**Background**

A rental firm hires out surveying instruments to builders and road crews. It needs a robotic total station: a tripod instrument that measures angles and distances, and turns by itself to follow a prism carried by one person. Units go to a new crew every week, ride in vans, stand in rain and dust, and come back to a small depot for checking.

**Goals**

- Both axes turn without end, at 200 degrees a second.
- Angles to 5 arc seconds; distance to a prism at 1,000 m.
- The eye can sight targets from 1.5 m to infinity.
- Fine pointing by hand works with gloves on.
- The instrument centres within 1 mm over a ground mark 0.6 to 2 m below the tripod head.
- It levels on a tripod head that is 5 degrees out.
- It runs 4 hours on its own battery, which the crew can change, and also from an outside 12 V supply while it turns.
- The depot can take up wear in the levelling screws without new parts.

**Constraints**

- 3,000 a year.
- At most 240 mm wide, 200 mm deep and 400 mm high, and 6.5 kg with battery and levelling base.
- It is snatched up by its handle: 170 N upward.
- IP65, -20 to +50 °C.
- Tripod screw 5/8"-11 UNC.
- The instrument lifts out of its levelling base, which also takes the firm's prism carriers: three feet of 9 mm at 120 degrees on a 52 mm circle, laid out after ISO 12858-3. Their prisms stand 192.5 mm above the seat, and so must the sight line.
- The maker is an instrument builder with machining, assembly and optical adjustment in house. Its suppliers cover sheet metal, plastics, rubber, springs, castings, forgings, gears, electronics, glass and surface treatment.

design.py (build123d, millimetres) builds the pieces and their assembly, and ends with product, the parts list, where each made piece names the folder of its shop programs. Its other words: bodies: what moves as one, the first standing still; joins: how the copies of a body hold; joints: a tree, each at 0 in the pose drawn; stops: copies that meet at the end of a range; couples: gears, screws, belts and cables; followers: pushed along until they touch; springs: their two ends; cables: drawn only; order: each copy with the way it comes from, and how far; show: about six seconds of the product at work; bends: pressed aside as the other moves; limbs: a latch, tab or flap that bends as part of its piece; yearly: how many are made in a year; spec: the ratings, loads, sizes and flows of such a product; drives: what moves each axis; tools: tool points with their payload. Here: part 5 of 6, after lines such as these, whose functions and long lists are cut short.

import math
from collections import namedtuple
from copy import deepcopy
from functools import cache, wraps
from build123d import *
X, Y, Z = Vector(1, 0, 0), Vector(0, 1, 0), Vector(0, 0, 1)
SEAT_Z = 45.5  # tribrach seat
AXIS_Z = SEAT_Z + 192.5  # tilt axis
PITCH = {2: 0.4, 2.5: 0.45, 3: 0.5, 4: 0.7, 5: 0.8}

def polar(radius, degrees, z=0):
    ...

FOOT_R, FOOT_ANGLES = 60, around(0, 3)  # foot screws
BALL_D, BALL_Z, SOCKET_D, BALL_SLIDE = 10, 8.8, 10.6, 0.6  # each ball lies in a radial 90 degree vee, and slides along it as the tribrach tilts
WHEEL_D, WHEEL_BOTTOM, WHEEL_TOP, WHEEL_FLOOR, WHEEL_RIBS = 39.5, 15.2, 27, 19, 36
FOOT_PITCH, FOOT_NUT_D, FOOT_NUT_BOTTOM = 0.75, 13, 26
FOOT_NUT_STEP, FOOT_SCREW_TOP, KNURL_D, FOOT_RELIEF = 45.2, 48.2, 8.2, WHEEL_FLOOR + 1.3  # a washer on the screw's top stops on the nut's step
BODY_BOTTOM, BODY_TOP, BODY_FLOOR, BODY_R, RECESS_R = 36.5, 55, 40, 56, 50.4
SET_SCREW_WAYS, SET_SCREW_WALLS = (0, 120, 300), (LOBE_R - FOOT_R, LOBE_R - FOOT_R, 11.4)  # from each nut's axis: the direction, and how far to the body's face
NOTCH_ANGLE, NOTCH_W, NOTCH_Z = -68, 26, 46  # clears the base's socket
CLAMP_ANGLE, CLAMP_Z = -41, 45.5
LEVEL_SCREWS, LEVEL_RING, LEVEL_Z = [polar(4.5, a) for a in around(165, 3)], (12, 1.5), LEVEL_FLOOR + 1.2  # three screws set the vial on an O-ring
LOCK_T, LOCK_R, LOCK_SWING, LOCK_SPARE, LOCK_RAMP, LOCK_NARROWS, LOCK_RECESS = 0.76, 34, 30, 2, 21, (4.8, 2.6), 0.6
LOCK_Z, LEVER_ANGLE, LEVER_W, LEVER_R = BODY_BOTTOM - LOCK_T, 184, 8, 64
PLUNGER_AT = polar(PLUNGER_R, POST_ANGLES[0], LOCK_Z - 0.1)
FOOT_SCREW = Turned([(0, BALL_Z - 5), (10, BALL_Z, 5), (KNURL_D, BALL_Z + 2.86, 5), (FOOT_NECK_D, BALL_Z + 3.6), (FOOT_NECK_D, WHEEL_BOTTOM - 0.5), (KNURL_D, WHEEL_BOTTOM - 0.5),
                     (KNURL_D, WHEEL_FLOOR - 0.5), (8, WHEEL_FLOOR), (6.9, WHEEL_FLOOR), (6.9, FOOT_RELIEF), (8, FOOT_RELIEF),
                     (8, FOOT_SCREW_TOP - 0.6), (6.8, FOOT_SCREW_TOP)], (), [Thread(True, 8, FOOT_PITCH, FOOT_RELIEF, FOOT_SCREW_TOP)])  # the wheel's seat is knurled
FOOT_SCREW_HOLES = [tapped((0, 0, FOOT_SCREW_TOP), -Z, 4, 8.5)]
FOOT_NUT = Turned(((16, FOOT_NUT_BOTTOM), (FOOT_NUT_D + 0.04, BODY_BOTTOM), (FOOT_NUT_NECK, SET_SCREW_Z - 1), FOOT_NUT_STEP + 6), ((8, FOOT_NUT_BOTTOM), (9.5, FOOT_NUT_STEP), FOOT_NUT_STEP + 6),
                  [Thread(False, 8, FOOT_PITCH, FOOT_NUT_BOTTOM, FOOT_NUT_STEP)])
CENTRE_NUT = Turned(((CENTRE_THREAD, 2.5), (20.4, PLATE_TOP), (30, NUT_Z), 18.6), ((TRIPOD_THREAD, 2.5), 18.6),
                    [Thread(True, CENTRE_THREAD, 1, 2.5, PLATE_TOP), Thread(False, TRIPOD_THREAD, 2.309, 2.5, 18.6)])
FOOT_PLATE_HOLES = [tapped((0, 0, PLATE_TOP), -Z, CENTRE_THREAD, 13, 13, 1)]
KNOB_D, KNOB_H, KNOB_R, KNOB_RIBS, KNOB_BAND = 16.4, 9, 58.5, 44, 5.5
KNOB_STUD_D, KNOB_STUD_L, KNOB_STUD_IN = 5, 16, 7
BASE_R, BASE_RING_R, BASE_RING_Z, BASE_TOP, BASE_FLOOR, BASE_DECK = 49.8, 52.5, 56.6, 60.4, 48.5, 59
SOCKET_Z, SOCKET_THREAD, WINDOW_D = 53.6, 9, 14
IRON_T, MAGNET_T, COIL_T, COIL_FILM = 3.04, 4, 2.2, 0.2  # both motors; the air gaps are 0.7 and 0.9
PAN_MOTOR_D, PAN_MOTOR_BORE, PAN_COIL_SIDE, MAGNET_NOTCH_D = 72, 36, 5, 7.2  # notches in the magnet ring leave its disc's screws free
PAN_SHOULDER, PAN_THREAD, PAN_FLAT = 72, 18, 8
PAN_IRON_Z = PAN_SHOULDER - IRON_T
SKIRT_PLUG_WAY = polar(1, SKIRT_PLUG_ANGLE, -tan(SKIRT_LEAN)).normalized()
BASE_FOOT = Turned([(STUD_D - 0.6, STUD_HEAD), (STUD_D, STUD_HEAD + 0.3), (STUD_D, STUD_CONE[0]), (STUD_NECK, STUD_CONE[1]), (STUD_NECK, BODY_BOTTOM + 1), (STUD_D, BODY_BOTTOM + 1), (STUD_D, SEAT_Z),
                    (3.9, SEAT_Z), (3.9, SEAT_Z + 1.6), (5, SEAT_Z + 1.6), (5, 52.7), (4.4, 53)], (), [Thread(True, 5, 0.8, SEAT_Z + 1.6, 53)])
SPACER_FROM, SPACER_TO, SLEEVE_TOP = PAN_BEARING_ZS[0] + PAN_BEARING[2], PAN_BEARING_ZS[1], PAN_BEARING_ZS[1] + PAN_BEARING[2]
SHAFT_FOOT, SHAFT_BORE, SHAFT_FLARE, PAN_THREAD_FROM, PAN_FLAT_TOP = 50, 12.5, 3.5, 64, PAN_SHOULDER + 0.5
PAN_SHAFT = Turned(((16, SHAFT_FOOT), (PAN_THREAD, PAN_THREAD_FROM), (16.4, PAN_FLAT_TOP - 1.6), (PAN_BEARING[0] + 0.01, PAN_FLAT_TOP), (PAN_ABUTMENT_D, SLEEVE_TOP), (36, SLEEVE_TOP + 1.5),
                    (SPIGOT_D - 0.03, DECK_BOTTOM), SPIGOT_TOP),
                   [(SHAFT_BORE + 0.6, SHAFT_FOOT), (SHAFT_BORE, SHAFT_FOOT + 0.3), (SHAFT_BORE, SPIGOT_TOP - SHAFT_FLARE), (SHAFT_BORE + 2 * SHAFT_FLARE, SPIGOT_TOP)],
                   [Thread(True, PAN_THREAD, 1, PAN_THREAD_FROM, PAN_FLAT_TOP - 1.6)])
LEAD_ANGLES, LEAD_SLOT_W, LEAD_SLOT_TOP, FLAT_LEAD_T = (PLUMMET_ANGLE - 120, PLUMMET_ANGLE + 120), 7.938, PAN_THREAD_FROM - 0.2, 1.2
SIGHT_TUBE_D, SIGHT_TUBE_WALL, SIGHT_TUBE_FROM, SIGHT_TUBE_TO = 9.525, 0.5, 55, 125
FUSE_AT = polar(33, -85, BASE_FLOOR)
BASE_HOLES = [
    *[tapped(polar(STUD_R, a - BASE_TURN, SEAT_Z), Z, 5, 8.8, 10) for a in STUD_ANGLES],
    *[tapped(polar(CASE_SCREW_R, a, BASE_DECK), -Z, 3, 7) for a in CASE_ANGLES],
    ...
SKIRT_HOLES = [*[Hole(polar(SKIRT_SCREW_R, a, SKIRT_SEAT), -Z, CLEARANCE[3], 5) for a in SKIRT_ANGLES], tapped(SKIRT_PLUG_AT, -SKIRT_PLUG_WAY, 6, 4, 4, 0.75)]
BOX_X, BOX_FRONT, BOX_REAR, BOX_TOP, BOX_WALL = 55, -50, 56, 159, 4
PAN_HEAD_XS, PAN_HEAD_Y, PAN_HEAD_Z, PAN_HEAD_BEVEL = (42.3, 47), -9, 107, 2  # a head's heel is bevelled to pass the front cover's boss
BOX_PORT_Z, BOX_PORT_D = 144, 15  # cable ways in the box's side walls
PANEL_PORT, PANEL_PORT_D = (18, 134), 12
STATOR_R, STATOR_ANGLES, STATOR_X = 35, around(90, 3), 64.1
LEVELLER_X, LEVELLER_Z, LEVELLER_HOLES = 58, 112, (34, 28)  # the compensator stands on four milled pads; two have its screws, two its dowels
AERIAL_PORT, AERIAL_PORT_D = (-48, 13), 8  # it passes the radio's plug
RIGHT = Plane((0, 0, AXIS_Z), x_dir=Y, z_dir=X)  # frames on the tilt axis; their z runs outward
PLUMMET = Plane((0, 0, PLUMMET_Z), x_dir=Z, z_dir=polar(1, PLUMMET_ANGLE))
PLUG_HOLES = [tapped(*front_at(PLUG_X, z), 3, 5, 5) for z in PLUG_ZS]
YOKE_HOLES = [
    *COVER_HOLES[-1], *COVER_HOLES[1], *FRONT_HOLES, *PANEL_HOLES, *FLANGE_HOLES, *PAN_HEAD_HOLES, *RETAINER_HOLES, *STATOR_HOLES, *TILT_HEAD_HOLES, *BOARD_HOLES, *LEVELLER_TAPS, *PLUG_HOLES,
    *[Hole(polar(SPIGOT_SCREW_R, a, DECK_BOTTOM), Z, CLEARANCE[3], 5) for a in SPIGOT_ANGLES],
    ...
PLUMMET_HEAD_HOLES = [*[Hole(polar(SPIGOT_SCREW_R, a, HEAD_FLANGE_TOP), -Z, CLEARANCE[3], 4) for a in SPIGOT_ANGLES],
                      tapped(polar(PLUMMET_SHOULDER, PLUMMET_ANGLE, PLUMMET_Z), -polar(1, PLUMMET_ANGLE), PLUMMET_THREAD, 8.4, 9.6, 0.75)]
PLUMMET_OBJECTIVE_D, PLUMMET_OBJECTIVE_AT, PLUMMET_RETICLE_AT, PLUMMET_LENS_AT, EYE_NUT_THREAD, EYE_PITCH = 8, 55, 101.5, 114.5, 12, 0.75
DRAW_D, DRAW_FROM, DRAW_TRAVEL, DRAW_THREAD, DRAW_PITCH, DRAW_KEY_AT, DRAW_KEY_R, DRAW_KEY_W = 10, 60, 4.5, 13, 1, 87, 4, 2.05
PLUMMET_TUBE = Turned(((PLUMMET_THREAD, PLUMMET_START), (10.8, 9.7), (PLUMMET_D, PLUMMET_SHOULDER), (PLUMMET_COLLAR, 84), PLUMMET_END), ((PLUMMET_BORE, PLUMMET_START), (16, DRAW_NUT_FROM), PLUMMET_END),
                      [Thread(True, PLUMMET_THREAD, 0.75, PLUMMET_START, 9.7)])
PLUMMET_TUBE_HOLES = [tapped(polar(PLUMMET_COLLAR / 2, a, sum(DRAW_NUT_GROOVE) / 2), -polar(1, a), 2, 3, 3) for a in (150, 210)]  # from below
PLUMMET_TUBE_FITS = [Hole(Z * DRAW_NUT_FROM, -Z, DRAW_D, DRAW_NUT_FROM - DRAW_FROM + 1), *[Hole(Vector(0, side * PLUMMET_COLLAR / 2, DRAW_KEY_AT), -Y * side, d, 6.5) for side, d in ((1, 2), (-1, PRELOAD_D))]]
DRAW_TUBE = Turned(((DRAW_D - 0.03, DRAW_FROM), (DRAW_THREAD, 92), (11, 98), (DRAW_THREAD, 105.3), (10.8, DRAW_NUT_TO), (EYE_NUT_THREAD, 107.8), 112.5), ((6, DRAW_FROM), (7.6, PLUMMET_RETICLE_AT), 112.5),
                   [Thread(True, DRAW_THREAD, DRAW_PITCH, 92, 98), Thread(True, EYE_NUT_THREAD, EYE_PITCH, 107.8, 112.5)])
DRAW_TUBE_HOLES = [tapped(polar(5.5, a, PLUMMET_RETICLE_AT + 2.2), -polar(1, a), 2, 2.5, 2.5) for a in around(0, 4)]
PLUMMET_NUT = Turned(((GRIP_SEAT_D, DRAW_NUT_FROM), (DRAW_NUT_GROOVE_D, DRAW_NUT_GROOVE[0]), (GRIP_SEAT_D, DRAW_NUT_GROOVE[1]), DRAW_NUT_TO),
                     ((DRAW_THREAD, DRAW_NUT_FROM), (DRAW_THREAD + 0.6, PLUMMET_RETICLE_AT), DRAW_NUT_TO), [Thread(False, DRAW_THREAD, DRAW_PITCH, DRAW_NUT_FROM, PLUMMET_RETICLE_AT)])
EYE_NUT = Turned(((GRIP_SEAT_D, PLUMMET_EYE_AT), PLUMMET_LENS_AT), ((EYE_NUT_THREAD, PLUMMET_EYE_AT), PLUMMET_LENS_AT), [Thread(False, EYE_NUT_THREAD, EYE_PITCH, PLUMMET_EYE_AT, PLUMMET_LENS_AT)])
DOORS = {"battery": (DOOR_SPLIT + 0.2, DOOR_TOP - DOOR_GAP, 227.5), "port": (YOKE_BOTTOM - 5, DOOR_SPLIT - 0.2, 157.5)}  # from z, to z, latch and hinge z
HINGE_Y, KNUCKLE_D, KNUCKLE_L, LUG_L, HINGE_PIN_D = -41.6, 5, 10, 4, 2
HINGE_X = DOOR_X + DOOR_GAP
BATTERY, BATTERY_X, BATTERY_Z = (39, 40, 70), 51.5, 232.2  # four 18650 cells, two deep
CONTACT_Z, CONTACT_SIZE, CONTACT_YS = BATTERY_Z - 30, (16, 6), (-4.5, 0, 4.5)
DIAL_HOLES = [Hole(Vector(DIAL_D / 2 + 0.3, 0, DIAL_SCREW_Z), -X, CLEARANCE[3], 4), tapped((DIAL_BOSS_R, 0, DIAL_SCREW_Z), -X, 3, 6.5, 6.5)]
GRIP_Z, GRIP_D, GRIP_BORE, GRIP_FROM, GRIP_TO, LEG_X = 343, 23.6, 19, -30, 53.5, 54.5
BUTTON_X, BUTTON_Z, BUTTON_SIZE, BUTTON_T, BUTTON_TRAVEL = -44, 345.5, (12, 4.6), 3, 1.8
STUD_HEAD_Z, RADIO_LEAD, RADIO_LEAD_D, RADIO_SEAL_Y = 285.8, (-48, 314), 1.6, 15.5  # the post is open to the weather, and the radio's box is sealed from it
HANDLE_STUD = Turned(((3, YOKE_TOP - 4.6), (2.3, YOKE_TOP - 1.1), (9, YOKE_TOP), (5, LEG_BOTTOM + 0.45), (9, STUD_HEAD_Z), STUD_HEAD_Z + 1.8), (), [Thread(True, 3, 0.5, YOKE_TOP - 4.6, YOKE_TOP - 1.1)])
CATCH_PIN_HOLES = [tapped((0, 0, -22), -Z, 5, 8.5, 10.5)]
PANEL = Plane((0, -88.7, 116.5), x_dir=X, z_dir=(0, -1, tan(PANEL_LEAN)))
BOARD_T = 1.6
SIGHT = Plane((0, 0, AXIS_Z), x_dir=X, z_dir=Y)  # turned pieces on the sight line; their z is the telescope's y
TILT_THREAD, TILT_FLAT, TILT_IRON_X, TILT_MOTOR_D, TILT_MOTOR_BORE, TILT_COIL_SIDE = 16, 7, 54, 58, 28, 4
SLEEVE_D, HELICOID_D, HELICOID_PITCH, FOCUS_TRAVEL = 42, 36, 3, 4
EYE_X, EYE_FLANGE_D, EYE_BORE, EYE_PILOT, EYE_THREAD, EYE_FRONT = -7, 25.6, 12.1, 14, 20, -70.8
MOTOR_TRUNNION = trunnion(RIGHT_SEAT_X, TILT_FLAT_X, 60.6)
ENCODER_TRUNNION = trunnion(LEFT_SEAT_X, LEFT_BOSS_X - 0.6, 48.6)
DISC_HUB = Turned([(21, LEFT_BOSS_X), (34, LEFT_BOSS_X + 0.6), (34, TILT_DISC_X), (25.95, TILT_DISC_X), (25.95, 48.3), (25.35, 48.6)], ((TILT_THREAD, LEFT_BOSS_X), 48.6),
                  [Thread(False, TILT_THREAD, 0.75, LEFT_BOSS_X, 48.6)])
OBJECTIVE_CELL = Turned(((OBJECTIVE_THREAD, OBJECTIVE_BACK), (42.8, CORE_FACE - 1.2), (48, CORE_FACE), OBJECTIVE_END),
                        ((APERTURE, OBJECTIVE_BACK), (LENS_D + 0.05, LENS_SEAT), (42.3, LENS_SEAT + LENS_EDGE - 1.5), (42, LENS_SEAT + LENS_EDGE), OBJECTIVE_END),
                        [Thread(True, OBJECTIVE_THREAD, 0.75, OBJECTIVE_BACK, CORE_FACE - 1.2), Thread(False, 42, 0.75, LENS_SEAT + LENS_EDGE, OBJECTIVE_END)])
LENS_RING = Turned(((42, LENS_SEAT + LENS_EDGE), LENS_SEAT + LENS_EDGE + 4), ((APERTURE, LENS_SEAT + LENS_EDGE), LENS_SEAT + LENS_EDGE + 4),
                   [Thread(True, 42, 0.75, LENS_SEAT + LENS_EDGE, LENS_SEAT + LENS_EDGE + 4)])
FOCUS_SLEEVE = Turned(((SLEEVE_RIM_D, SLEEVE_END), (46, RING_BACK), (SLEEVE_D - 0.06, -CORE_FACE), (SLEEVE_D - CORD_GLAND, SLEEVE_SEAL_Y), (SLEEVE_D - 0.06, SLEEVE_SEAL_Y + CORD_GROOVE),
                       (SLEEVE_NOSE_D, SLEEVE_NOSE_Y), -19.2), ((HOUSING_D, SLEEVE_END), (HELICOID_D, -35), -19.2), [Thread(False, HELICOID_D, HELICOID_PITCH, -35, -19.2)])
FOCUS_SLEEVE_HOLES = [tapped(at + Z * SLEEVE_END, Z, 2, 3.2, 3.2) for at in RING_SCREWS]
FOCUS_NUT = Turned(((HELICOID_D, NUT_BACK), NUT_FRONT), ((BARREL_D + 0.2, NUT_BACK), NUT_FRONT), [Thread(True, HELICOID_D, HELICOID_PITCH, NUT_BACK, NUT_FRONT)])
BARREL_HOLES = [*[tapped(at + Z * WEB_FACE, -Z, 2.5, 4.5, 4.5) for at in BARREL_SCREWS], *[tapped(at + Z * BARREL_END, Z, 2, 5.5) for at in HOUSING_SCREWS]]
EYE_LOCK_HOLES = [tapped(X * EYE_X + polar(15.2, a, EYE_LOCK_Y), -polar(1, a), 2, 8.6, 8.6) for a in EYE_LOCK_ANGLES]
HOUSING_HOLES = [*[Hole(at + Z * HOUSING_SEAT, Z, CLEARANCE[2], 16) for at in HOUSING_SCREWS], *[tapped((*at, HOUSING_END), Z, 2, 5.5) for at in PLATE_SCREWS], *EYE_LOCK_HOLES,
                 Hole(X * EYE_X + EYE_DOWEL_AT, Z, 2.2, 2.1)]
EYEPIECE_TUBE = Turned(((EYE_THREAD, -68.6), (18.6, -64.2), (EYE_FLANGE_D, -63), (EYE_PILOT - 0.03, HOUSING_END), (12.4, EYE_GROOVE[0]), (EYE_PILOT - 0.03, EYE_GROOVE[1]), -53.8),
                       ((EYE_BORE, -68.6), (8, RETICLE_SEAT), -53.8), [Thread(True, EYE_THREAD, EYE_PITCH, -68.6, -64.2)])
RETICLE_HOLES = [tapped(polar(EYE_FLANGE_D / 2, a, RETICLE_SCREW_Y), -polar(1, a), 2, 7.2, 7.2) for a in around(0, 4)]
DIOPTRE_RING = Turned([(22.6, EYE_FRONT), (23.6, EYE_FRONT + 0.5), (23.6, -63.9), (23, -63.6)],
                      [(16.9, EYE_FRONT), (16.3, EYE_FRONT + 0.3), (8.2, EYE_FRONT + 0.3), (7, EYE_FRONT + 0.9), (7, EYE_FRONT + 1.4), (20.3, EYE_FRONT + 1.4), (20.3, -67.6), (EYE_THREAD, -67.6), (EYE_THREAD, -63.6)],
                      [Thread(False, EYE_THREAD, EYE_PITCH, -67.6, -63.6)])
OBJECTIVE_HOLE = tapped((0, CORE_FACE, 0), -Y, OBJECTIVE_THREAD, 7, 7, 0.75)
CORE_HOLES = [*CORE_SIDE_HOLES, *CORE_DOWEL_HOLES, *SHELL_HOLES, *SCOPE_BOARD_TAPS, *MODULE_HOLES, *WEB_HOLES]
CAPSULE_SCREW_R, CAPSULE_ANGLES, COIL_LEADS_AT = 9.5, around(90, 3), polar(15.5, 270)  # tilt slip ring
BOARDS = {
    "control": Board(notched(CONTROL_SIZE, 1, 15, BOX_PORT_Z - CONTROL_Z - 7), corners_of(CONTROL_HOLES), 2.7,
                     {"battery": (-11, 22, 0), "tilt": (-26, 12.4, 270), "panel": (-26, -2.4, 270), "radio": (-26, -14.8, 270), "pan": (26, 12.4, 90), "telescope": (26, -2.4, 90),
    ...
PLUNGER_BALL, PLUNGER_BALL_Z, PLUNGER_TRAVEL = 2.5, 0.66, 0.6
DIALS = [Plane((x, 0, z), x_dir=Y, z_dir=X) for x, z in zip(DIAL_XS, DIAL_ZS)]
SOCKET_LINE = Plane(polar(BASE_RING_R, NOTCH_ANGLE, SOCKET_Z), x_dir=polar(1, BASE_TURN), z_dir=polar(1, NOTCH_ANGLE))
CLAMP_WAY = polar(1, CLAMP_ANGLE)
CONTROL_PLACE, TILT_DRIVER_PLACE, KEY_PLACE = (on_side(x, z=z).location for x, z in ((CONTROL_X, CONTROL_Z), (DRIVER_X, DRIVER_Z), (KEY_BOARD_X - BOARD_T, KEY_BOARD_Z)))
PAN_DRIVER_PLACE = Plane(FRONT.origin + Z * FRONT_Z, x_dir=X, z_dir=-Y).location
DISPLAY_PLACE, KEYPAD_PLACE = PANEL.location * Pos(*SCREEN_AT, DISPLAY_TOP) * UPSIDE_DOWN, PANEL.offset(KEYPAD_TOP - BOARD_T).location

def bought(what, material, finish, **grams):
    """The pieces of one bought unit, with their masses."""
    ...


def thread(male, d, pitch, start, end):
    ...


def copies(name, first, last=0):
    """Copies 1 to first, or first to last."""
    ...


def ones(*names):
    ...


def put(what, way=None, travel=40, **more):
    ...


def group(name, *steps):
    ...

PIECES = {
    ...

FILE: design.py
    **bought("achromatic doublet 8 mm, f 45 mm", "glass", "clear", Plummet_objective=0.4),
    **bought("etched centring mark in a brass ring 7 x 4", "glass and brass", "clear", Plummet_reticle=0.7),
    **bought("eyepiece lens 16 mm, f 15 mm", "glass", "clear", Plummet_lens=1.5),
    **bought("achromatic objective 40 mm, f 86 mm, coated", "glass", "#27405e glass", Objective=32),
    **bought("coated glass window 36 x 32 x 2, edges ground square", "glass", "clear", Launch_plate=6),
    **bought("right-angle prism 5 mm", "glass", "clear", Launch_prism=0.15),
    **bought("cross-dichroic prism 20 mm, 690 and 980 nm", "glass", "clear", Splitter=20),
    **bought("negative doublet 13 mm, f -18 mm", "glass", "clear", Focus_lens=1.2),
    **bought("smooth spring ball plunger 3 x 4, 4 N", "stainless steel", "stainless steel", Preload_plunger=0.15),
    **bought("wave spring washer 42.2 x 37.4 x 0.3, 7 N", "stainless spring steel 301", "stainless steel", Wave_washer=0.7),
    **bought("O-ring 94 x 1, 50 Shore", "rubber NBR", "black rubber", Case_seal=0.3),
    **bought("O-ring 40 x 1, 50 Shore", "rubber NBR", "black rubber", Sleeve_seal=0.12),
    **bought("O-ring 35 x 1, 50 Shore", "rubber NBR", "black rubber", Housing_seal=0.11),
    **bought("O-ring 10 x 1, 50 Shore", "rubber NBR", "black rubber", Eyepiece_seal=0.03),
    **bought("mounted Porro prism of the second kind, 7 mm offset, 28 mm of glass", "glass", "clear", Erecting_prism=12),
    **bought("etched reticle in a brass ring 11 x 2.6", "glass and brass", "clear", Reticle=1),
    **bought("eyepiece lens group 12 mm, f 9 mm", "glass", "#27405e glass", Eyepiece_lens=3),
    **bought("sighting lens 5 mm with mark", "glass", "#2a55b8 glass", Sight_lens=0.1),
    **bought("tracker module: infrared emitter and image sensor, 3.3 V 1 W", "zinc and glass", "aluminium", Tracker=70),
    **bought("laser distance module: 690 nm diode, avalanche receiver and shutter, 3.3 V 1.5 W", "zinc and glass", "aluminium", Distance_meter=85),
    **bought("guide light: red and green LEDs with lens, 3.3 V 0.2 W", "PC", "#2b2b2d plastic", Guide_light=4),
    **bought("4.3 inch touch screen 800 x 480, parallel RGB, 3.3 V 1 W", "glass", "#1c78cc plastic", Screen=65),
    **bought("Bluetooth and wireless LAN module with aerial, 3.3 V", "FR4", "green plastic", Radio=3),
    **bought("rotary encoder 11 mm, no detents, 20 pulses, sealed, panel mount", "zinc", "zinc steel", Dial_encoder=3, Dial_shaft=2),
    **bought("panel nut M7x0.75", "brass", "nickel", Dial_nut=0.8),
    **bought("lithium-ion battery pack 7.2 V 7 Ah with protection and thermistor", "cells in PC", "black plastic", Battery=230),
    **bought("battery contact block, 3 spring pins, 5 A", "PBT", "black plastic", Contact_block=1),
    **bought("battery contact block, 3 spring pins, 5 A", "gold-plated brass", "brass", Battery_contact=0.15),
    **bought("self-adhesive foam pad 25 x 20 x 8", "foam", "black rubber", Battery_pad=0.6),
    **bought("sealed USB A panel socket with lead", "PBT", "black plastic", USB_A_socket=4),
    **bought("sealed USB mini-B panel socket with lead", "PBT", "black plastic", USB_mini_socket=2),
}
for name, threads in {"Pan nut": [thread(False, PAN_THREAD, 1, 0, 4)], "Tilt nut": [thread(False, TILT_THREAD, 0.75, 0, 3)], "Base socket": [thread(True, SOCKET_THREAD, 0.5, -9, 0)],
                      "Skirt plug": [thread(True, 6, 0.75, -3, 0)], "Dial encoder": [thread(True, 7, 0.75, 0, 6)], "Dial nut": [thread(False, 7, 0.75, 0, 2)],
                      "Foot nut screw": [thread(True, 3, 0.5, -3.65, 0)], "Eyepiece screw": [thread(True, 2, 0.4, -5.1, 0)], "Plug screw": [thread(True, 3, 0.5, -4, 0)],
                      "Round level": [{"male": False, "d": 2, "pitch": PITCH[2], "from": list(at), "to": list(at + Z * 4)} for at in LEVEL_SCREWS]}.items():
    PIECES[name]["threads"] = threads
for name, piece in {"Foot screw": FOOT_SCREW, "Foot nut": FOOT_NUT, "Centre nut": CENTRE_NUT, "Base foot": BASE_FOOT, "Pan shaft": PAN_SHAFT, "Plummet tube": PLUMMET_TUBE, "Handle stud": HANDLE_STUD,
                    "Motor trunnion": MOTOR_TRUNNION, "Encoder trunnion": ENCODER_TRUNNION, "Disc hub": DISC_HUB, "Objective cell": OBJECTIVE_CELL, "Lens ring": LENS_RING, "Focus sleeve": FOCUS_SLEEVE,
                    "Focus nut": FOCUS_NUT, "Eyepiece tube": EYEPIECE_TUBE, "Dioptre ring": DIOPTRE_RING, "Draw tube": DRAW_TUBE, "Plummet nut": PLUMMET_NUT, "Eye nut": EYE_NUT}.items():
    PIECES[name]["threads"] = [thread(*t) for t in piece.threads]
for name, holes in {"Foot plate": FOOT_PLATE_HOLES, "Base": BASE_HOLES, "Yoke": YOKE_HOLES, "Skirt": SKIRT_HOLES, "Plummet head": PLUMMET_HEAD_HOLES, "Catch pin": CATCH_PIN_HOLES,
                    "Telescope core": [*CORE_HOLES, OBJECTIVE_HOLE], "Foot screw": FOOT_SCREW_HOLES, "Plummet tube": PLUMMET_TUBE_HOLES, "Jog dial": DIAL_HOLES,
                    "Focus barrel": BARREL_HOLES, "Focus sleeve": FOCUS_SLEEVE_HOLES, "Prism housing": HOUSING_HOLES, "Eyepiece tube": RETICLE_HOLES, "Draw tube": DRAW_TUBE_HOLES}.items():
    PIECES[name]["threads"] = PIECES[name].get("threads", []) + [{"male": False, "d": h.d, "pitch": h.pitch, "from": list(h.at), "to": list(h.at + h.way * h.thread)} for h in holes if h.thread]
PIECES["Lock ring"]["flexible"] = PIECES["Door latch"]["flexible"] = PIECES["Spring plate"]["flexible"] = PIECES["Wave washer"]["flexible"] = True


def counted(**counts):
    return [copy for name, count in counts.items() for copy in copies(name.replace("_", " "), count)]


BODIES = {
    "stand": [],
    **{f"foot {k}": [f"{name}-{k}" for name in ("Foot screw", "Foot wheel", "Foot stop washer", "Foot stop screw")] for k in (1, 2, 3)},
    "tribrach": [*ones("Tribrach body", "Round level", "Level ring", "Lock plunger", "Lock cover"), *counted(Level_screw=3, Foot_nut=3, Foot_cap=3, Foot_nut_screw=3, Lock_cover_screw=3)],
    "lock": ones("Lock ring", "Lock grip"),
    "detent": ones("Lock plunger ball"),
    "clamp": ones("Clamp knob", "Clamp stud"),
    "base": [*ones("Base", "Plummet window", "Base socket", "Socket cap", "Pan slip ring case", "Pan magnet disc", "Pan magnet ring", "Motor case", "Pan sleeve", "Pan code disc", "Pan seal"),
             *ones("Base fuse", "Case seal"), *counted(Pan_bearing_outer=2, Base_foot=3, Slip_ring_screw=3, Magnet_disc_screw=3, Sleeve_screw=3, Case_screw=4)],
    "yoke": [*ones("Yoke", "Pan shaft", "Pan spacer", "Pan collar", "Pan nut", "Pan coil disc", "Pan coil ring", "Pan slip ring rotor", "Sight tube", "Skirt", "Skirt plug", "Plummet head", "Plummet prism",
                   "Plummet tube", "Plummet objective", "Deck cap", "Left pan head", "Right pan head", "Right bearing outer", "Left bearing outer", "Bearing retainer", "Tilt coil ring", "Tilt coil plate",
                   "Tilt slip ring case", "Control board", "Compensator", "Front gasket", "Front cover", "Right cover", "Dial panel", "Trigger key", "Power key", "Key board", "Left cover", "Contact block",
                   "USB A socket", "USB mini socket", "Trunk gasket", "Panel back", "Panel gasket", "Panel bezel", "Screen gasket", "Screen", "Display board", "Keypad", "Keypad board", "Post front",
                   "Post rear", "Post cap", "Post washer", "Post top screw", "Button spring", "Radio cap", "Radio", "Cable bush", "Plummet dowel", "Door gasket"),
             *counted(Skirt_screw=4, Plug_screw=2, Spigot_screw=3, Pan_head_screw=4, Retainer_screw=3, Coil_plate_screw=3, Tilt_head=2, Tilt_head_screw=4, Driver_board=2, Yoke_board_screw=8,
                      Pan_driver_screw=4, Compensator_screw=2, Front_cover_screw=4, Side_gasket=2, Cover_screw=12, Dial_encoder=2, Dial_nut=2, Key_board_screw=4, Hinge_pin=2, Latch_cup=2, Panel_screw=4,
                      Bezel_washer=6, Bezel_screw=6, Display_screw=4, Keypad_screw=4, Post_screw=2, Handle_stud=2, Lead_seal=2, Battery_contact=3, Compensator_dowel=2, Pan_bearing_inner=2, Tilt_seal=2),
             *copies("Slip ring screw", 4, 6), "Leg panel-2", *copies("Leg cap screw", 3, 4), *copies("Plummet screw", 5, 6), "Preload plunger-2"],
    "plummet ring": ones("Plummet nut", "Plummet ring"),
    "draw tube": [*ones("Draw tube", "Plummet reticle"), *copies("Plummet screw", 4)],
    "plummet eyepiece": ones("Eye nut", "Plummet lens", "Plummet eyepiece"),
    "telescope": [*ones("Telescope core", "Motor trunnion", "Encoder trunnion", "Right bearing inner", "Left bearing inner", "Rotor spacer", "Tilt magnet disc", "Tilt magnet ring", "Tilt nut",
                        "Tilt slip ring rotor", "Disc hub", "Tilt code disc", "Objective cell", "Objective", "Lens ring", "Launch plate", "Splitter", "Focus barrel", "Preload plunger", "Wave washer",
                        "Prism housing", "Housing seal", "End plate", "Erecting prism", "Eyepiece tube", "Reticle", "Tracker", "Distance meter", "Tracker board", "Distance board", "Guide light",
                        "Eyepiece dowel", "Upper cover", "Lower cover"),
                  *counted(Trunnion_screw=8, Trunnion_dowel=2, Launch_prism=2, Barrel_screw=4, Housing_screw=3, Reticle_screw=4, End_plate_screw=2, Module_screw=8, Telescope_board_screw=8,
                           Eyepiece_screw=2, Telescope_gasket=2, Telescope_cover_screw=8, Sight=2, Sight_lens=2, Sight_screw=2)],
    "focus ring": [*ones("Focus sleeve", "Sleeve seal", "Focus ring"), *counted(Focus_ring_screw=3)],
    "focus lens": ones("Lens cell", "Focus lens", "Focus nut", "Focus pin"),
    "dioptre ring": ones("Dioptre ring", "Eyepiece lens", "Eyepiece seal"),
    **{name: [f"Jog dial-{k}", f"Dial screw-{k}", f"Dial shaft-{k}"] for k, name in enumerate(("upper dial", "lower dial"), 1)},
    "battery door": ["Battery door-1", "Door latch-1", "Battery pad-1"],
    "port hatch": ["Port hatch-1", "Door latch-2"],
    "battery": ones("Battery"),
    "release button": ones("Release button"),
    "handle": [*ones("Handle leg", "Grip", "Grip plug", "Catch pin", "Tie rod", "Tie rod washer", "Tie rod nut", "Leg cap", "Leg panel"), *copies("Leg cap screw", 2)],
}


def joined(how, *pairs):
    return [[*ones(*pair), how] for pair in pairs]


JOINS = [
    *[[f"Foot wheel-{k}", f"Foot screw-{k}", "press"] for k in (1, 2, 3)],
    *[[f"{name}-{k}", "Tribrach body-1", "press"] for name in ("Foot nut", "Foot cap") for k in (1, 2, 3)],
    *[[f"Battery contact-{k}", "Contact block-1", "press"] for k in (1, 2, 3)],
    *[join for k in (1, 2) for join in ([f"Hinge pin-{k}", "Left cover-1", "press"], [f"Latch cup-{k}", "Left cover-1", "glue"], [f"Sight lens-{k}", f"Sight-{k}", "glue"],
                                        [f"Pan bearing inner-{k}", "Pan shaft-1", "press"], [f"Pan bearing outer-{k}", "Pan sleeve-1", "press"], [f"Tilt seal-{k}", "Yoke-1", "press"])],
    ["Leg panel-1", "Leg cap-1", "glue"], ["Leg panel-2", "Post cap-1", "glue"], ["Lead seal-2", "Post rear-1", "press"],
    ["Clamp knob-1", "Clamp stud-1", "overmould"], ["Door latch-1", "Battery door-1", "weld"], ["Door latch-2", "Port hatch-1", "weld"],
    *joined("press", ("Socket cap", "Base socket"), ("Lead seal", "Yoke"), ("Pan seal", "Pan sleeve"), ("Cable bush", "Tilt coil plate"), ("Right bearing inner", "Motor trunnion"),
            ("Left bearing inner", "Encoder trunnion"), ("Focus pin", "Lens cell"), ("Preload plunger", "Focus barrel"), ("Plummet dowel", "Plummet tube"), ("Eyepiece dowel", "Eyepiece tube")),
    ["Preload plunger-2", "Plummet tube-1", "press"], *[[f"Compensator dowel-{k}", "Yoke-1", "press"] for k in (1, 2)],
    *[[f"Trunnion dowel-{k}", f"{name} trunnion-1", "press"] for k, name in enumerate(("Motor", "Encoder"), 1)],
    *joined("press", ("Sleeve seal", "Focus sleeve"), ("Housing seal", "Prism housing"), ("Eyepiece seal", "Eyepiece lens"), ("Case seal", "Motor case")),  # stretched into their grooves
    # Motors, code discs and bearing
    *joined("glue", ("Pan magnet ring", "Pan magnet disc"), ("Pan coil ring", "Pan coil disc"), ("Pan code disc", "Pan sleeve"), ("Tilt magnet ring", "Tilt magnet disc"),
            ("Tilt coil ring", "Tilt coil plate"), ("Tilt code disc", "Disc hub")),
    *joined("glue", ("Left bearing outer", "Yoke")),  # the adhesive is wicked in, and cures while a clamp on its boss pushes it inward with 45 N, which stays as its preload; the magnets preload the right one
    *joined("press", ("Pan slip ring rotor", "Pan shaft"), ("Tilt slip ring rotor", "Motor trunnion")),  # by their friction collars: they slide on and off
    # Optics
    *joined("glue", ("Plummet window", "Base"), ("Plummet prism", "Plummet head"), ("Plummet objective", "Plummet tube"), ("Sight tube", "Plummet head"),
            ("Plummet ring", "Plummet nut"), ("Plummet lens", "Plummet eyepiece"), ("Plummet eyepiece", "Eye nut"), ("Objective", "Objective cell"), ("Launch plate", "Telescope core"),
            ("Splitter", "Telescope core"), ("Focus lens", "Lens cell"), ("Erecting prism", "Prism housing"), ("Eyepiece lens", "Dioptre ring"), ("Guide light", "Upper cover")),
    *[[f"Launch prism-{k}", "Launch plate-1", "glue"] for k in (1, 2)],
    *[[f"Plummet screw-{k}", "Plummet tube-1", "glue"] for k in (5, 6)],  # thread locker: they stand clear of the floor of the captive nut's groove
    # Adhesive tape, and sealant that can be cut for service
    *joined("glue", ("Dial panel", "Right cover"), ("Contact block", "Left cover"), ("USB A socket", "Left cover"), ("USB mini socket", "Left cover"), ("Battery pad", "Battery door"), ("Radio", "Radio cap"),
            ("Radio cap", "Post rear"), ("Screen", "Display board"), ("Screen gasket", "Panel bezel"), ("Lock grip", "Lock ring"), ("Deck cap", "Yoke"), ("Plummet tube", "Yoke"),
            ("Door gasket", "Left cover"), ("Base fuse", "Base")),
]

FOOT_DOWN, FOOT_UP = FOOT_NUT_BOTTOM - WHEEL_FLOOR, FOOT_SCREW_TOP - FOOT_NUT_STEP
FOCUS_SWING = 360 * FOCUS_TRAVEL / HELICOID_PITCH
LATCH_SWING, DOOR_SWINGS = 6.5, (187, 181)
TILT_AT = [0, 0, AXIS_Z]


def joint(name, kind, on, moves, at, axis, span=None, **more):
    return {"name": name, "type": kind, "on": on, "moves": moves, "at": list(at), "axis": list(axis), **({"range": list(span)} if span else {}), **more}

JOINTS = [
    *[joint(f"foot screw {k + 1}", "hinge", "stand", f"foot {k + 1}", polar(FOOT_R, a, BALL_Z), Z, [360 * travel / FOOT_PITCH for travel in (-FOOT_UP, FOOT_DOWN)]) for k, a in enumerate(FOOT_ANGLES)],
    joint("level", "slide", "stand", "tribrach", (0, 0, BODY_BOTTOM), Z, (-FOOT_DOWN, FOOT_UP)),  # each screw turns alone and tilts the tribrach; here the three turn together
    joint("lock", "hinge", "tribrach", "lock", (0, 0, LOCK_Z), Z, (0, LOCK_SWING), holds_by=ones("Lock plunger ball", "Lock ring")),
    joint("detent", "slide", "tribrach", "detent", PLUNGER_AT, -Z, (0, PLUNGER_TRAVEL)),
    joint("clamp", "screw", "tribrach", "clamp", polar(KNOB_R, CLAMP_ANGLE, CLAMP_Z), CLAMP_WAY, (0, 3000), pitch=PITCH[KNOB_STUD_D], comes_out=True),  # it takes the feet's play against the pan motor's reaction
    joint("lift out", "slide", "tribrach", "base", (0, 0, SEAT_Z), Z, (0, 20), comes_out=True, after={"lock": LOCK_SWING, "clamp": 360}, holds_by="hand"),  # locked, the ring draws the three feet down
    joint("pan", "hinge", "base", "yoke", (0, 0, SPACER_TO), Z),
    joint("tilt", "hinge", "yoke", "telescope", TILT_AT, X),
    joint("focus", "hinge", "telescope", "focus ring", TILT_AT, Y, (-FOCUS_SWING, FOCUS_SWING)),
    joint("focus lens", "slide", "telescope", "focus lens", TILT_AT, Y, (-FOCUS_TRAVEL, FOCUS_TRAVEL)),
    joint("dioptre", "screw", "telescope", "dioptre ring", (EYE_X, 0, AXIS_Z), -Y, (-288, 3900), pitch=EYE_PITCH, comes_out=True),
    joint("plummet focus", "hinge", "yoke", "plummet ring", PLUMMET.origin, PLUMMET.z_dir, (-360 * DRAW_TRAVEL / DRAW_PITCH, 0)),
    joint("draw tube", "slide", "yoke", "draw tube", PLUMMET.origin, PLUMMET.z_dir, (0, DRAW_TRAVEL)),
    joint("plummet dioptre", "screw", "draw tube", "plummet eyepiece", PLUMMET.origin, PLUMMET.z_dir, (-240, 2700), pitch=EYE_PITCH, comes_out=True),
    *[joint(name, "hinge", "yoke", name, dial.origin, X) for name, dial in zip(("upper dial", "lower dial"), DIALS)],
    *[joint(name, "hinge", "yoke", name, (-HINGE_X, -HINGE_Y, z), -Z, (0, DOOR_SWINGS[k]), after={f"latch {k + 1}": LATCH_SWING}, holds_by=[f"Door latch-{k + 1}", "Left cover-1"])
      for k, (name, (_, _, z)) in enumerate(zip(("battery door", "port hatch"), DOORS.values()))],
    joint("battery", "slide", "yoke", "battery", (-BATTERY_X, 0, BATTERY_Z), -X, (0, 40), comes_out=True, after={"battery door": 110}),
    joint("release", "slide", "yoke", "release button", (BUTTON_X, 0, BUTTON_Z), Y, (0, BUTTON_TRAVEL)),
    joint("handle", "slide", "yoke", "handle", (0, 0, GRIP_Z), X, (0, 60), comes_out=True, after={"release": BUTTON_TRAVEL}, holds_by=ones("Release button", "Catch pin")),
]


def way_out(hole, frame):
    return frame.from_local_coords(-hole.way) - frame.origin


def closing(k, cover, way):
    """The steps that shut the telescope's upper (1) or lower (2) side."""
    return [put(f"Telescope gasket-{k}", way), put(cover, way), put(copies("Telescope cover screw", 4 * k - 3, 4 * k), way), put(f"Sight-{k}", way), put(f"Sight screw-{k}", way), put(f"Sight lens-{k}", -Y)]


PANEL_OUT = PANEL.z_dir
ORDER = [
    put("Base"), put(copies("Base foot", 3), -Z),
    group("tribrach", put("Tribrach body"), put(copies("Foot nut", 3), -Z), *[put(f"Foot nut screw-{k + 1}", polar(1, a)) for k, a in enumerate(SET_SCREW_WAYS)],
          put("Level ring", Z), put("Round level", Z), put(copies("Level screw", 3), -Z)),
    put("@tribrach", -Z), group("clamp", put("Clamp stud"), put("Clamp knob", CLAMP_WAY)), put("@clamp", CLAMP_WAY),
    put("Lock ring", -Z, turn={"at": [0, 0, LOCK_Z], "axis": list(Z), "angle": LOCK_SWING}), put("Lock grip", polar(1, LEVER_ANGLE)),
    group("lock cover", put("Lock cover"), put(ones("Lock plunger", "Lock plunger ball"), Z)), put("@lock cover", -Z), put(copies("Lock cover screw", 3), -Z),
    group("foot", put("Foot plate"), put(copies("Foot screw", 3), Z), put("Spring plate-1", Z, 50), put("Spring plate-2", Z, 50), put("Spring disc", Z), put("Centre nut", Z), put(copies("Foot wheel", 3), Z)),
    put("@foot", -Z), put(copies("Foot stop washer", 3), Z), put(copies("Foot stop screw", 3), Z), put(copies("Foot cap", 3), Z),
    put("Plummet window", Z), put("Base fuse", Z), put("Base socket", SOCKET_LINE.z_dir), put("Socket cap", SOCKET_LINE.z_dir),
    put(ones("Pan slip ring case", "Pan slip ring rotor"), Z), put(copies("Slip ring screw", 3), Z), put("Pan magnet disc", Z), put(copies("Magnet disc screw", 3), Z), put("Pan magnet ring", Z),
    group("pan unit", put("Motor case"), put("Case seal", -Z), put("Pan sleeve", Z), put(copies("Sleeve screw", 3), Z), put("Pan seal", Z), put("Pan code disc", Z),
          put(["Pan bearing inner-2", "Pan bearing outer-2"], Z), put("Pan shaft", Z, 80), put("Pan spacer", -Z, 60), put(ones("Pan bearing inner", "Pan bearing outer"), -Z),
          put("Pan collar", -Z), put("Pan coil disc", -Z), put("Pan nut", -Z), put("Pan coil ring", -Z)),
    put("@pan unit", Z), put(copies("Case screw", 4), Z),
    group("yoke", put("Yoke"), put("Skirt", -Z), put(copies("Skirt screw", 4), -Z), put("Skirt plug", SKIRT_PLUG_WAY),
          *[put(f"Plug screw-{k + 1}", -hole.way) for k, hole in enumerate(PLUG_HOLES)], put(copies("Handle stud", 2), Z)),
    put("@yoke", Z, 80), group("plummet head", put("Plummet head"), put("Sight tube", -Z)), put("@plummet head", Z, 240),
    group("plummet tube", put("Plummet tube"), put("Plummet objective", PLUMMET.z_dir, 50)), put("@plummet tube", PLUMMET.z_dir, 100), put(copies("Spigot screw", 3), Z, 180), put("Plummet prism", Z, 180),
    group("draw tube", put("Draw tube"), put("Plummet reticle", PLUMMET.z_dir), *[put(f"Plummet screw-{k}", way_out(hole, PLUMMET)) for k, hole in enumerate(DRAW_TUBE_HOLES, 1)],
          put("Plummet nut", -PLUMMET.z_dir, 60), put("Plummet ring", PLUMMET.z_dir)),
    put("@draw tube", PLUMMET.z_dir),
    *[put(name, way_out(hole, PLUMMET), 8) for name, hole in zip(("Plummet screw-5", "Plummet screw-6", "Plummet dowel", "Preload plunger-2"), PLUMMET_TUBE_HOLES + PLUMMET_TUBE_FITS[1:])],
    group("plummet eye", put("Plummet eyepiece"), put("Plummet lens", -PLUMMET.z_dir), put("Eye nut", -PLUMMET.z_dir)), put("@plummet eye", PLUMMET.z_dir),
    put("Deck cap", Z, 140),  # once the plummet has been sighted and its mark set
    put(ones("Left pan head", "Right pan head"), Y, 80), put(copies("Pan head screw", 4), Y, 80),
    group("telescope", put("Telescope core"),
          group("barrel", put("Focus barrel"), group("lens cell", put("Lens cell"), put("Focus lens", Y)), put("@lens cell", -Y), put("Preload plunger-1", X), put("Focus nut", -Y), put("Focus pin", -Z)),
          put("@barrel", -Y), put(copies("Barrel screw", 4), Y, 70), put("Splitter", Y, 70),
          group("launch", put("Launch plate"), put("Launch prism-1", -Y), put("Launch prism-2", -Y)), put("@launch", Y),
          group("objective", put("Objective cell"), put("Objective", Y), put("Lens ring", Y)), put("@objective", Y),
          group("focus", put("Focus sleeve"), put("Sleeve seal", Y)), put("@focus", -Y),
          group("housing", put("Prism housing"), put("Erecting prism", Y), put("Wave washer", Y), put("Housing seal", Y)), put("@housing", -Y), put(copies("Housing screw", 3), -Y),
          group("eyepiece", put("Eyepiece tube"), put("Eyepiece dowel", Y)), put("@eyepiece", -Y), *[put(f"Eyepiece screw-{k}", way_out(hole, SIGHT)) for k, hole in enumerate(EYE_LOCK_HOLES, 1)],
          put("Reticle", -Y), *[put(f"Reticle screw-{k}", way_out(hole, SIGHT)) for k, hole in enumerate(RETICLE_HOLES, 1)],
          group("dioptre", put("Dioptre ring"), put("Eyepiece lens", Y), put("Eyepiece seal", Y)), put("@dioptre", -Y),
          *[step for k, (way, module, card) in enumerate(((Z, "Tracker", "Tracker board"), (-Z, "Distance meter", "Distance board")))
            for step in (put(module, way), put(copies("Module screw", 4 * k + 1, 4 * k + 4), way), put(card, way), put(copies("Telescope board screw", 4 * k + 1, 4 * k + 4), way))],
          *closing(2, "Lower cover", -Z)),
    put("@telescope", Z, 130),
    *[step for k, (name, way) in enumerate((("Motor trunnion", X), ("Encoder trunnion", -X)))
      for step in (group(name.lower(), put(name), put(f"Trunnion dowel-{k + 1}", way)), put(f"@{name.lower()}", way, 60), put(copies("Trunnion screw", 4 * k + 1, 4 * k + 4), way, 60))],
    put("Tilt seal-1", X), put("Tilt seal-2", -X),
    # Each bearing is pressed on while the other trunnion's bare end is backed up
    put(ones("Right bearing inner", "Right bearing outer"), X), put(ones("Left bearing inner", "Left bearing outer"), -X), put("Bearing retainer", X), put(copies("Retainer screw", 3), X),
    put("Rotor spacer", X), put("Tilt magnet disc", X), put("Tilt nut", X), put("Tilt magnet ring", X),
    # Against the magnets' pull, the tilt stator and the pan unit are let down on threaded guide studs in their screw holes
    group("tilt stator", put("Tilt coil plate"), put("Tilt coil ring", -X), put("Cable bush", X)), put("@tilt stator", X), put(copies("Coil plate screw", 3), X),
    # Once the magnets have drawn the telescope home in the right bearing, the left one is bonded under its preload; the code disc then covers it
    put(copies("Tilt head", 2), -X), put(copies("Tilt head screw", 4), -X), group("tilt disc", put("Disc hub"), put("Tilt code disc", -X)), put("@tilt disc", -X),
    put(ones("Tilt slip ring case", "Tilt slip ring rotor"), X), put(copies("Slip ring screw", 4, 6), X),
    # The telescope now turns in its bearings: the cross-hair is set on a collimator, and the modules on the cross-hair; for the distance meter, it is turned over and its lower cover lifted
    put("Focus ring", -Y), put(copies("Focus ring screw", 3), -Y), put("End plate", -Y), put(copies("End plate screw", 2), -Y),
    # From here on, a cover goes on once the leads under it are plugged; the right one, over the control board, is the last
    group("upper cover", put("Upper cover"), put("Guide light", -Z)), *closing(1, "@upper cover", Z),
    put(ones("Control board", "Driver board"), X), put(copies("Yoke board screw", 8), X), put(copies("Compensator dowel", 2), -X), put("Compensator", -X), put(copies("Compensator screw", 2), -X),
    put("Lead seal", Z), put("Post front", -Y), put("Release button", Y), put("Button spring", Y), put("Post rear", Y), put("Post washer", Y), put([*copies("Post screw", 2), "Post top screw-1"], Y), put("Lead seal-2", Y),
    group("radio", put("Radio cap"), put("Radio", -Y)), put("@radio", Y),
    group("left side", put("Left cover"), put(copies("Latch cup", 2), X), put(["Contact block-1", *copies("Battery contact", 3)], X), put(ones("USB A socket", "USB mini socket"), -X), put("Door gasket", -X)),
    put("Side gasket-2", -X), put("@left side", -X, 50), put(copies("Cover screw", 7, 12), -X),
    group("panel back", put("Panel back"), put("Trunk gasket", Y)), put("@panel back", -Y), put(copies("Panel screw", 4), -Y, 60),
    group("bezel", put("Panel bezel"), put("Screen gasket", -PANEL_OUT), put("Screen", -PANEL_OUT), put("Display board", -PANEL_OUT), put(copies("Display screw", 4), -PANEL_OUT),
          put("Keypad", -PANEL_OUT), put("Keypad board", -PANEL_OUT), put(copies("Keypad screw", 4), -PANEL_OUT)),
    put("Panel gasket", PANEL_OUT), put("@bezel", PANEL_OUT), put(copies("Bezel washer", 6), PANEL_OUT), put(copies("Bezel screw", 6), PANEL_OUT),
    group("front", put("Front cover"), put("Driver board-2", -Y), put(copies("Pan driver screw", 4), -Y)), put("Front gasket", Y), put("@front", Y), put(copies("Front cover screw", 4), Y),
    group("right side", put("Right cover"), put("Dial panel", X), *[put([f"Dial encoder-{k}", f"Dial shaft-{k}"], -X) for k in (1, 2)], put(copies("Dial nut", 2), X), put(copies("Jog dial", 2), X),
          put(copies("Dial screw", 2), Y), put(ones("Trigger key", "Power key"), -X), put("Key board", -X), put(copies("Key board screw", 4), -X)),
    put("Side gasket-1", X), put("@right side", X), put(copies("Cover screw", 6), X), put("Battery", -X, 50),
    group("door", put("Battery door"), put("Battery pad", X)),
    *[step for k, door_name in enumerate(("@door", "Port hatch")) for step in (put(door_name, -X), put(f"Hinge pin-{k + 1}", Z, 26), put(f"Door latch-{k + 1}", -X))],
    put("Post cap", -X), put(copies("Leg cap screw", 3, 4), -X), put("Leg panel-2", -X),
    group("handle", put("Catch pin"), put("Tie rod", X), put("Grip", X, 110), put("Grip plug", X), put("Handle leg", X), put("Tie rod washer", X), put("Tie rod nut", X),
          put("Leg cap-1", X), put(copies("Leg cap screw", 2), X), put("Leg panel-1", X)),
    put("@handle", X, 25, aside={"Release button-1": [0, BUTTON_TRAVEL, 0]}),
]

PLUG_H, PLUG_RISE = 4.2, 5


def plug(place, board_name, name, rise=PLUG_RISE):
    """A cable's end in a board's socket, and its way out of it."""
    x, y, _, *under = BOARDS[board_name].plugs[name]
    return [(place * Pos(x, y, -h if under else BOARD_T + h)).position for h in (PLUG_H, PLUG_H + rise)]


def cable(d, body, *points):
    points = [Vector(p) for p in points]
    ways = [((after - at).normalized() if after != at else Vector()) + ((at - before).normalized() if before != at else Vector())
            for before, at, after in zip(points[:1] + points, points, points[1:] + points[-1:])]
    return {"d": d, "finish": "black rubber", "through": [[body, list(at), list(way.normalized())] for at, way in zip(points, ways)]}


def to_control(name, rise=PLUG_RISE):
    return plug(CONTROL_PLACE, "control", name, rise)[::-1]


def port(side, place):
    """Through a side wall of the yoke's box, outward; seven cables have their places in it."""
    y, z, _ = polar(4, 60 * place) if place else Vector()
    return [(side * x, 8 + y, BOX_PORT_Z + z) for x in ((47, 64) if side > 0 else (47, 58))]


def across(left, right):
    """From the left upright to the right one, past the plummet head."""
    return [*port(-1, left)[::-1], (0, 15 + 2.5 * left, 147), *port(1, right)]


def up_the_shaft(angle):
    """From a slot in the pan shaft's foot, up beside the sight tube, and out of the plummet head's notch."""
    r = (SHAFT_BORE + SIGHT_TUBE_D) / 4
    return [polar(r + out, angle, z) for out, z in ((0.05, 63.6), (0, 67), (0, 72), (0, 110), (0, 115), (1, 119), (4.3, 122.4), (9, 123.4), (15, 123.8))]


def to_pan_driver(name, *loop):
    return [*loop, *plug(PAN_DRIVER_PLACE, "driver", name)[::-1]]


def to_panel(step, name):
    """From the box, through its front wall, to the display board."""
    loop = in_panel(*[(x, y, z) for x, y, z in (((16 + 3 * step), 14, -28), (6, 2 - 3 * step, -31), (-14, 0 - 3 * step, -32), (-26 - 3 * step, 10, -29 - step), (-20 - 2 * step, 21 + 2 * step, -24.5 - 1.3 * step))])
    return [*[(PANEL_PORT[0] + 3 * step, y, PANEL_PORT[1]) for y in (BOX_FRONT + 10, BOX_FRONT - 5)], *loop, *plug(DISPLAY_PLACE, "display", name)[::-1]]


def in_scope(*points):
    return [Vector(p) + Z * AXIS_Z for p in points]


def in_panel(*points):
    return [PANEL.from_local_coords(p) for p in points]


# Rails
#   VBAT   7.2 V (6 to 8.4), 4.5 A peak, 1.5 A on average: from the battery, or 12 V (13 at most) from the supply cord's converter by the base socket, through a fuse in the base, the pan slip ring and a flat lead (two ways and two 0.25 mm2 cores a pole).
#          Each source has a Micro-Fit plug, a 5 A fuse and a diode on the control board; the socket's serial line takes the slip ring's other two ways, and branches off to a plug of its own
#   VSW    VBAT behind a switch that the controller closes when the power key wakes it, 1 A: display board, and through the tilt slip ring the tracker board
#   VM     VBAT behind the control board's drive switch, 3.5 A peak: both driver boards. The watchdog and the power key open it; the instrument has no stop button and no brakes
#   3.3 V  2 A, step-down on the control board: its controller, compensator, dials, keys, and behind a 0.5 A fuse the radio; the driver, display and tracker boards each have a step-down of their own
#   5 V    0.5 A, step-down on the display board: USB A socket
# Loads
#   pan motor, 2 A peak: 5 A three-phase bridge, driver board 2, cable up the pan shaft     pan heads: SPI of driver board 2, a cable each
#   tilt motor, 1.5 A peak: 5 A three-phase bridge, driver board 1                        tilt heads: SPI of driver board 1, a cable each, across the box
#   compensator: I2C of the control board                                                 radio: UART of the control board, cable up the handle post
#   dials, trigger and power key: key board, to the control board's inputs                screen, keypad, USB sockets: display board, which is on a UART of the control board
#   tracker and guide light: tracker board, on a UART through the tilt slip ring          distance meter: distance board, fed by the tracker board
# Each lead to a part in a cover has a service loop: the cover lifts 50 or more with it plugged
CABLES = [
    cable(2.6, "yoke", (-46.5, 0, CONTACT_Z), (-43.5, 0, 194), (-47, 3, 176), (-56, 3, 165), (-68, 5, 161), (-75, 7, 153), (-68, 8, 145), *across(0, 0), (72, 2, 148), *to_control("battery", 8)),
    cable(2.2, "yoke", *plug(TILT_DRIVER_PLACE, "driver", "control"), (64, -20, 178), (73, -26, 155), *to_control("tilt")),
    cable(2.2, "yoke", *to_pan_driver("control", *to_control("pan")[::-1], (71, 18, 143), *port(1, 6)[::-1], (37, 11, 141), (29, 20, 143), (22, 30, 148), (0, 33, 150), (-24, 33, 149), (-33, 34, 141),
                                      (-27, 35, 133), (-16, 37, 133))),
    cable(2, "yoke", *[RIGHT.from_local_coords(COIL_LEADS_AT + Z * x) for x in (STATOR_X, STATOR_X + IRON_T)], (71.5, 1, AXIS_Z - 20), (72, 4, 210), (64, 9, 196), *plug(TILT_DRIVER_PLACE, "driver", "motor")[::-1]),
    cable(FLAT_LEAD_T, "yoke", *to_pan_driver("motor", *[polar(r, LEAD_ANGLES[0], z) for r, z in ((PAN_MOTOR_BORE / 2, PAN_IRON_Z - COIL_T / 2), (15.1, 66.1), (13.7, 63.2), (12.4, 60.6), (9.7, 59.5), (6.9, 60.7))],
                                              *up_the_shaft(LEAD_ANGLES[0]), (1, 27, 124.5), (14, 31, 125), (34, 33, 126), (42, 35, 132), (35, 37, 139), (18, 38, 136))),
    cable(2.6, "base", polar(BASE_RING_R - 9, NOTCH_ANGLE, SOCKET_Z), polar(30, NOTCH_ANGLE + 3, SOCKET_Z), polar(15.5, NOTCH_ANGLE, SOCKET_Z)),
    cable(1.6, "base", polar(BASE_RING_R - 9, NOTCH_ANGLE - 3, SOCKET_Z), polar(41.5, -79, 51.5), FUSE_AT + (0, -5, 2)),
    cable(1.6, "base", FUSE_AT + (0, 5, 2), polar(22, -81, 51), polar(15.5, -78, 51.5)),
    cable(FLAT_LEAD_T, "yoke", polar(8.8, LEAD_ANGLES[1], 57.5), polar(6.9, LEAD_ANGLES[1], 60.2), *up_the_shaft(LEAD_ANGLES[1]), (27, -7, 127), (37, 4, 137), *port(1, 5), (72, 11, 130), (73, 12, 113),
          *to_control("supply", 8)),
    cable(1.4, "yoke", (72, 11, 130), (73.5, 5, 117), *to_control("serial")),
    *[cable(1.6, "yoke", *to_pan_driver(f"head {k}", *[(side * x, y, z) for x, y, z in ((33, -PAN_HEAD_Y, 110), (34, 18, 110), (42, 30, 113), (46, 42, 122), (42, 48, 113), (36, 46, 101), (24, 42, 97), (14, 38, 102), (10, 38, 109))]))
      for k, side in ((1, -1), (2, 1))],
    *[cable(1.6, "yoke", (-42, side * 24.6, AXIS_Z - 7.5), (-42, side * 24.6, 218), (-44, side * 23, 186), (-57, 8 + side * 8, 163), (-61, 8 + side * 2, 152), *across(place, place), (68, 8 + side * 3, 155),
            (62, side * 9, 168), *plug(TILT_DRIVER_PLACE, "driver", f"head {k}")[::-1]) for k, side, place in ((1, -1, 2), (2, 1, 1))],
    cable(1.6, "yoke", (-66, 9, LEVELLER_Z + 18), (-64, 10, 136), *across(5, 4), (73, 12, 134), (74, 23, 120), *to_control("compensator")),
    cable(RADIO_LEAD_D, "yoke", *[(RADIO_LEAD[0], y, RADIO_LEAD[1] + z) for y, z in ((24.8, 6), (23.4, 1.6), (19.6, 0), (16.8, 0), (14, 0), (10, -2), (9, -7))], (*AERIAL_PORT, 292), (*AERIAL_PORT, 285),
          (*AERIAL_PORT, 277), (-44, 17, 268), (-41, 21.5, 258),
          (-41, 21.5, 238), (-41, 21.5, 200), (-46, 20, 178), (-60, 17, 160), (-62, 13, 147), *across(6, 3), (74, -4, 138), (75, -21, 120), *to_control("radio")),
    cable(2.2, "yoke", *to_control("panel")[::-1], (76, -14, 132), (72, 5, 142), (62, 6.5, 142.5), (47, 6, 142.5), (32, -10, 138), (22, -30, 134), *to_panel(1, "control")),
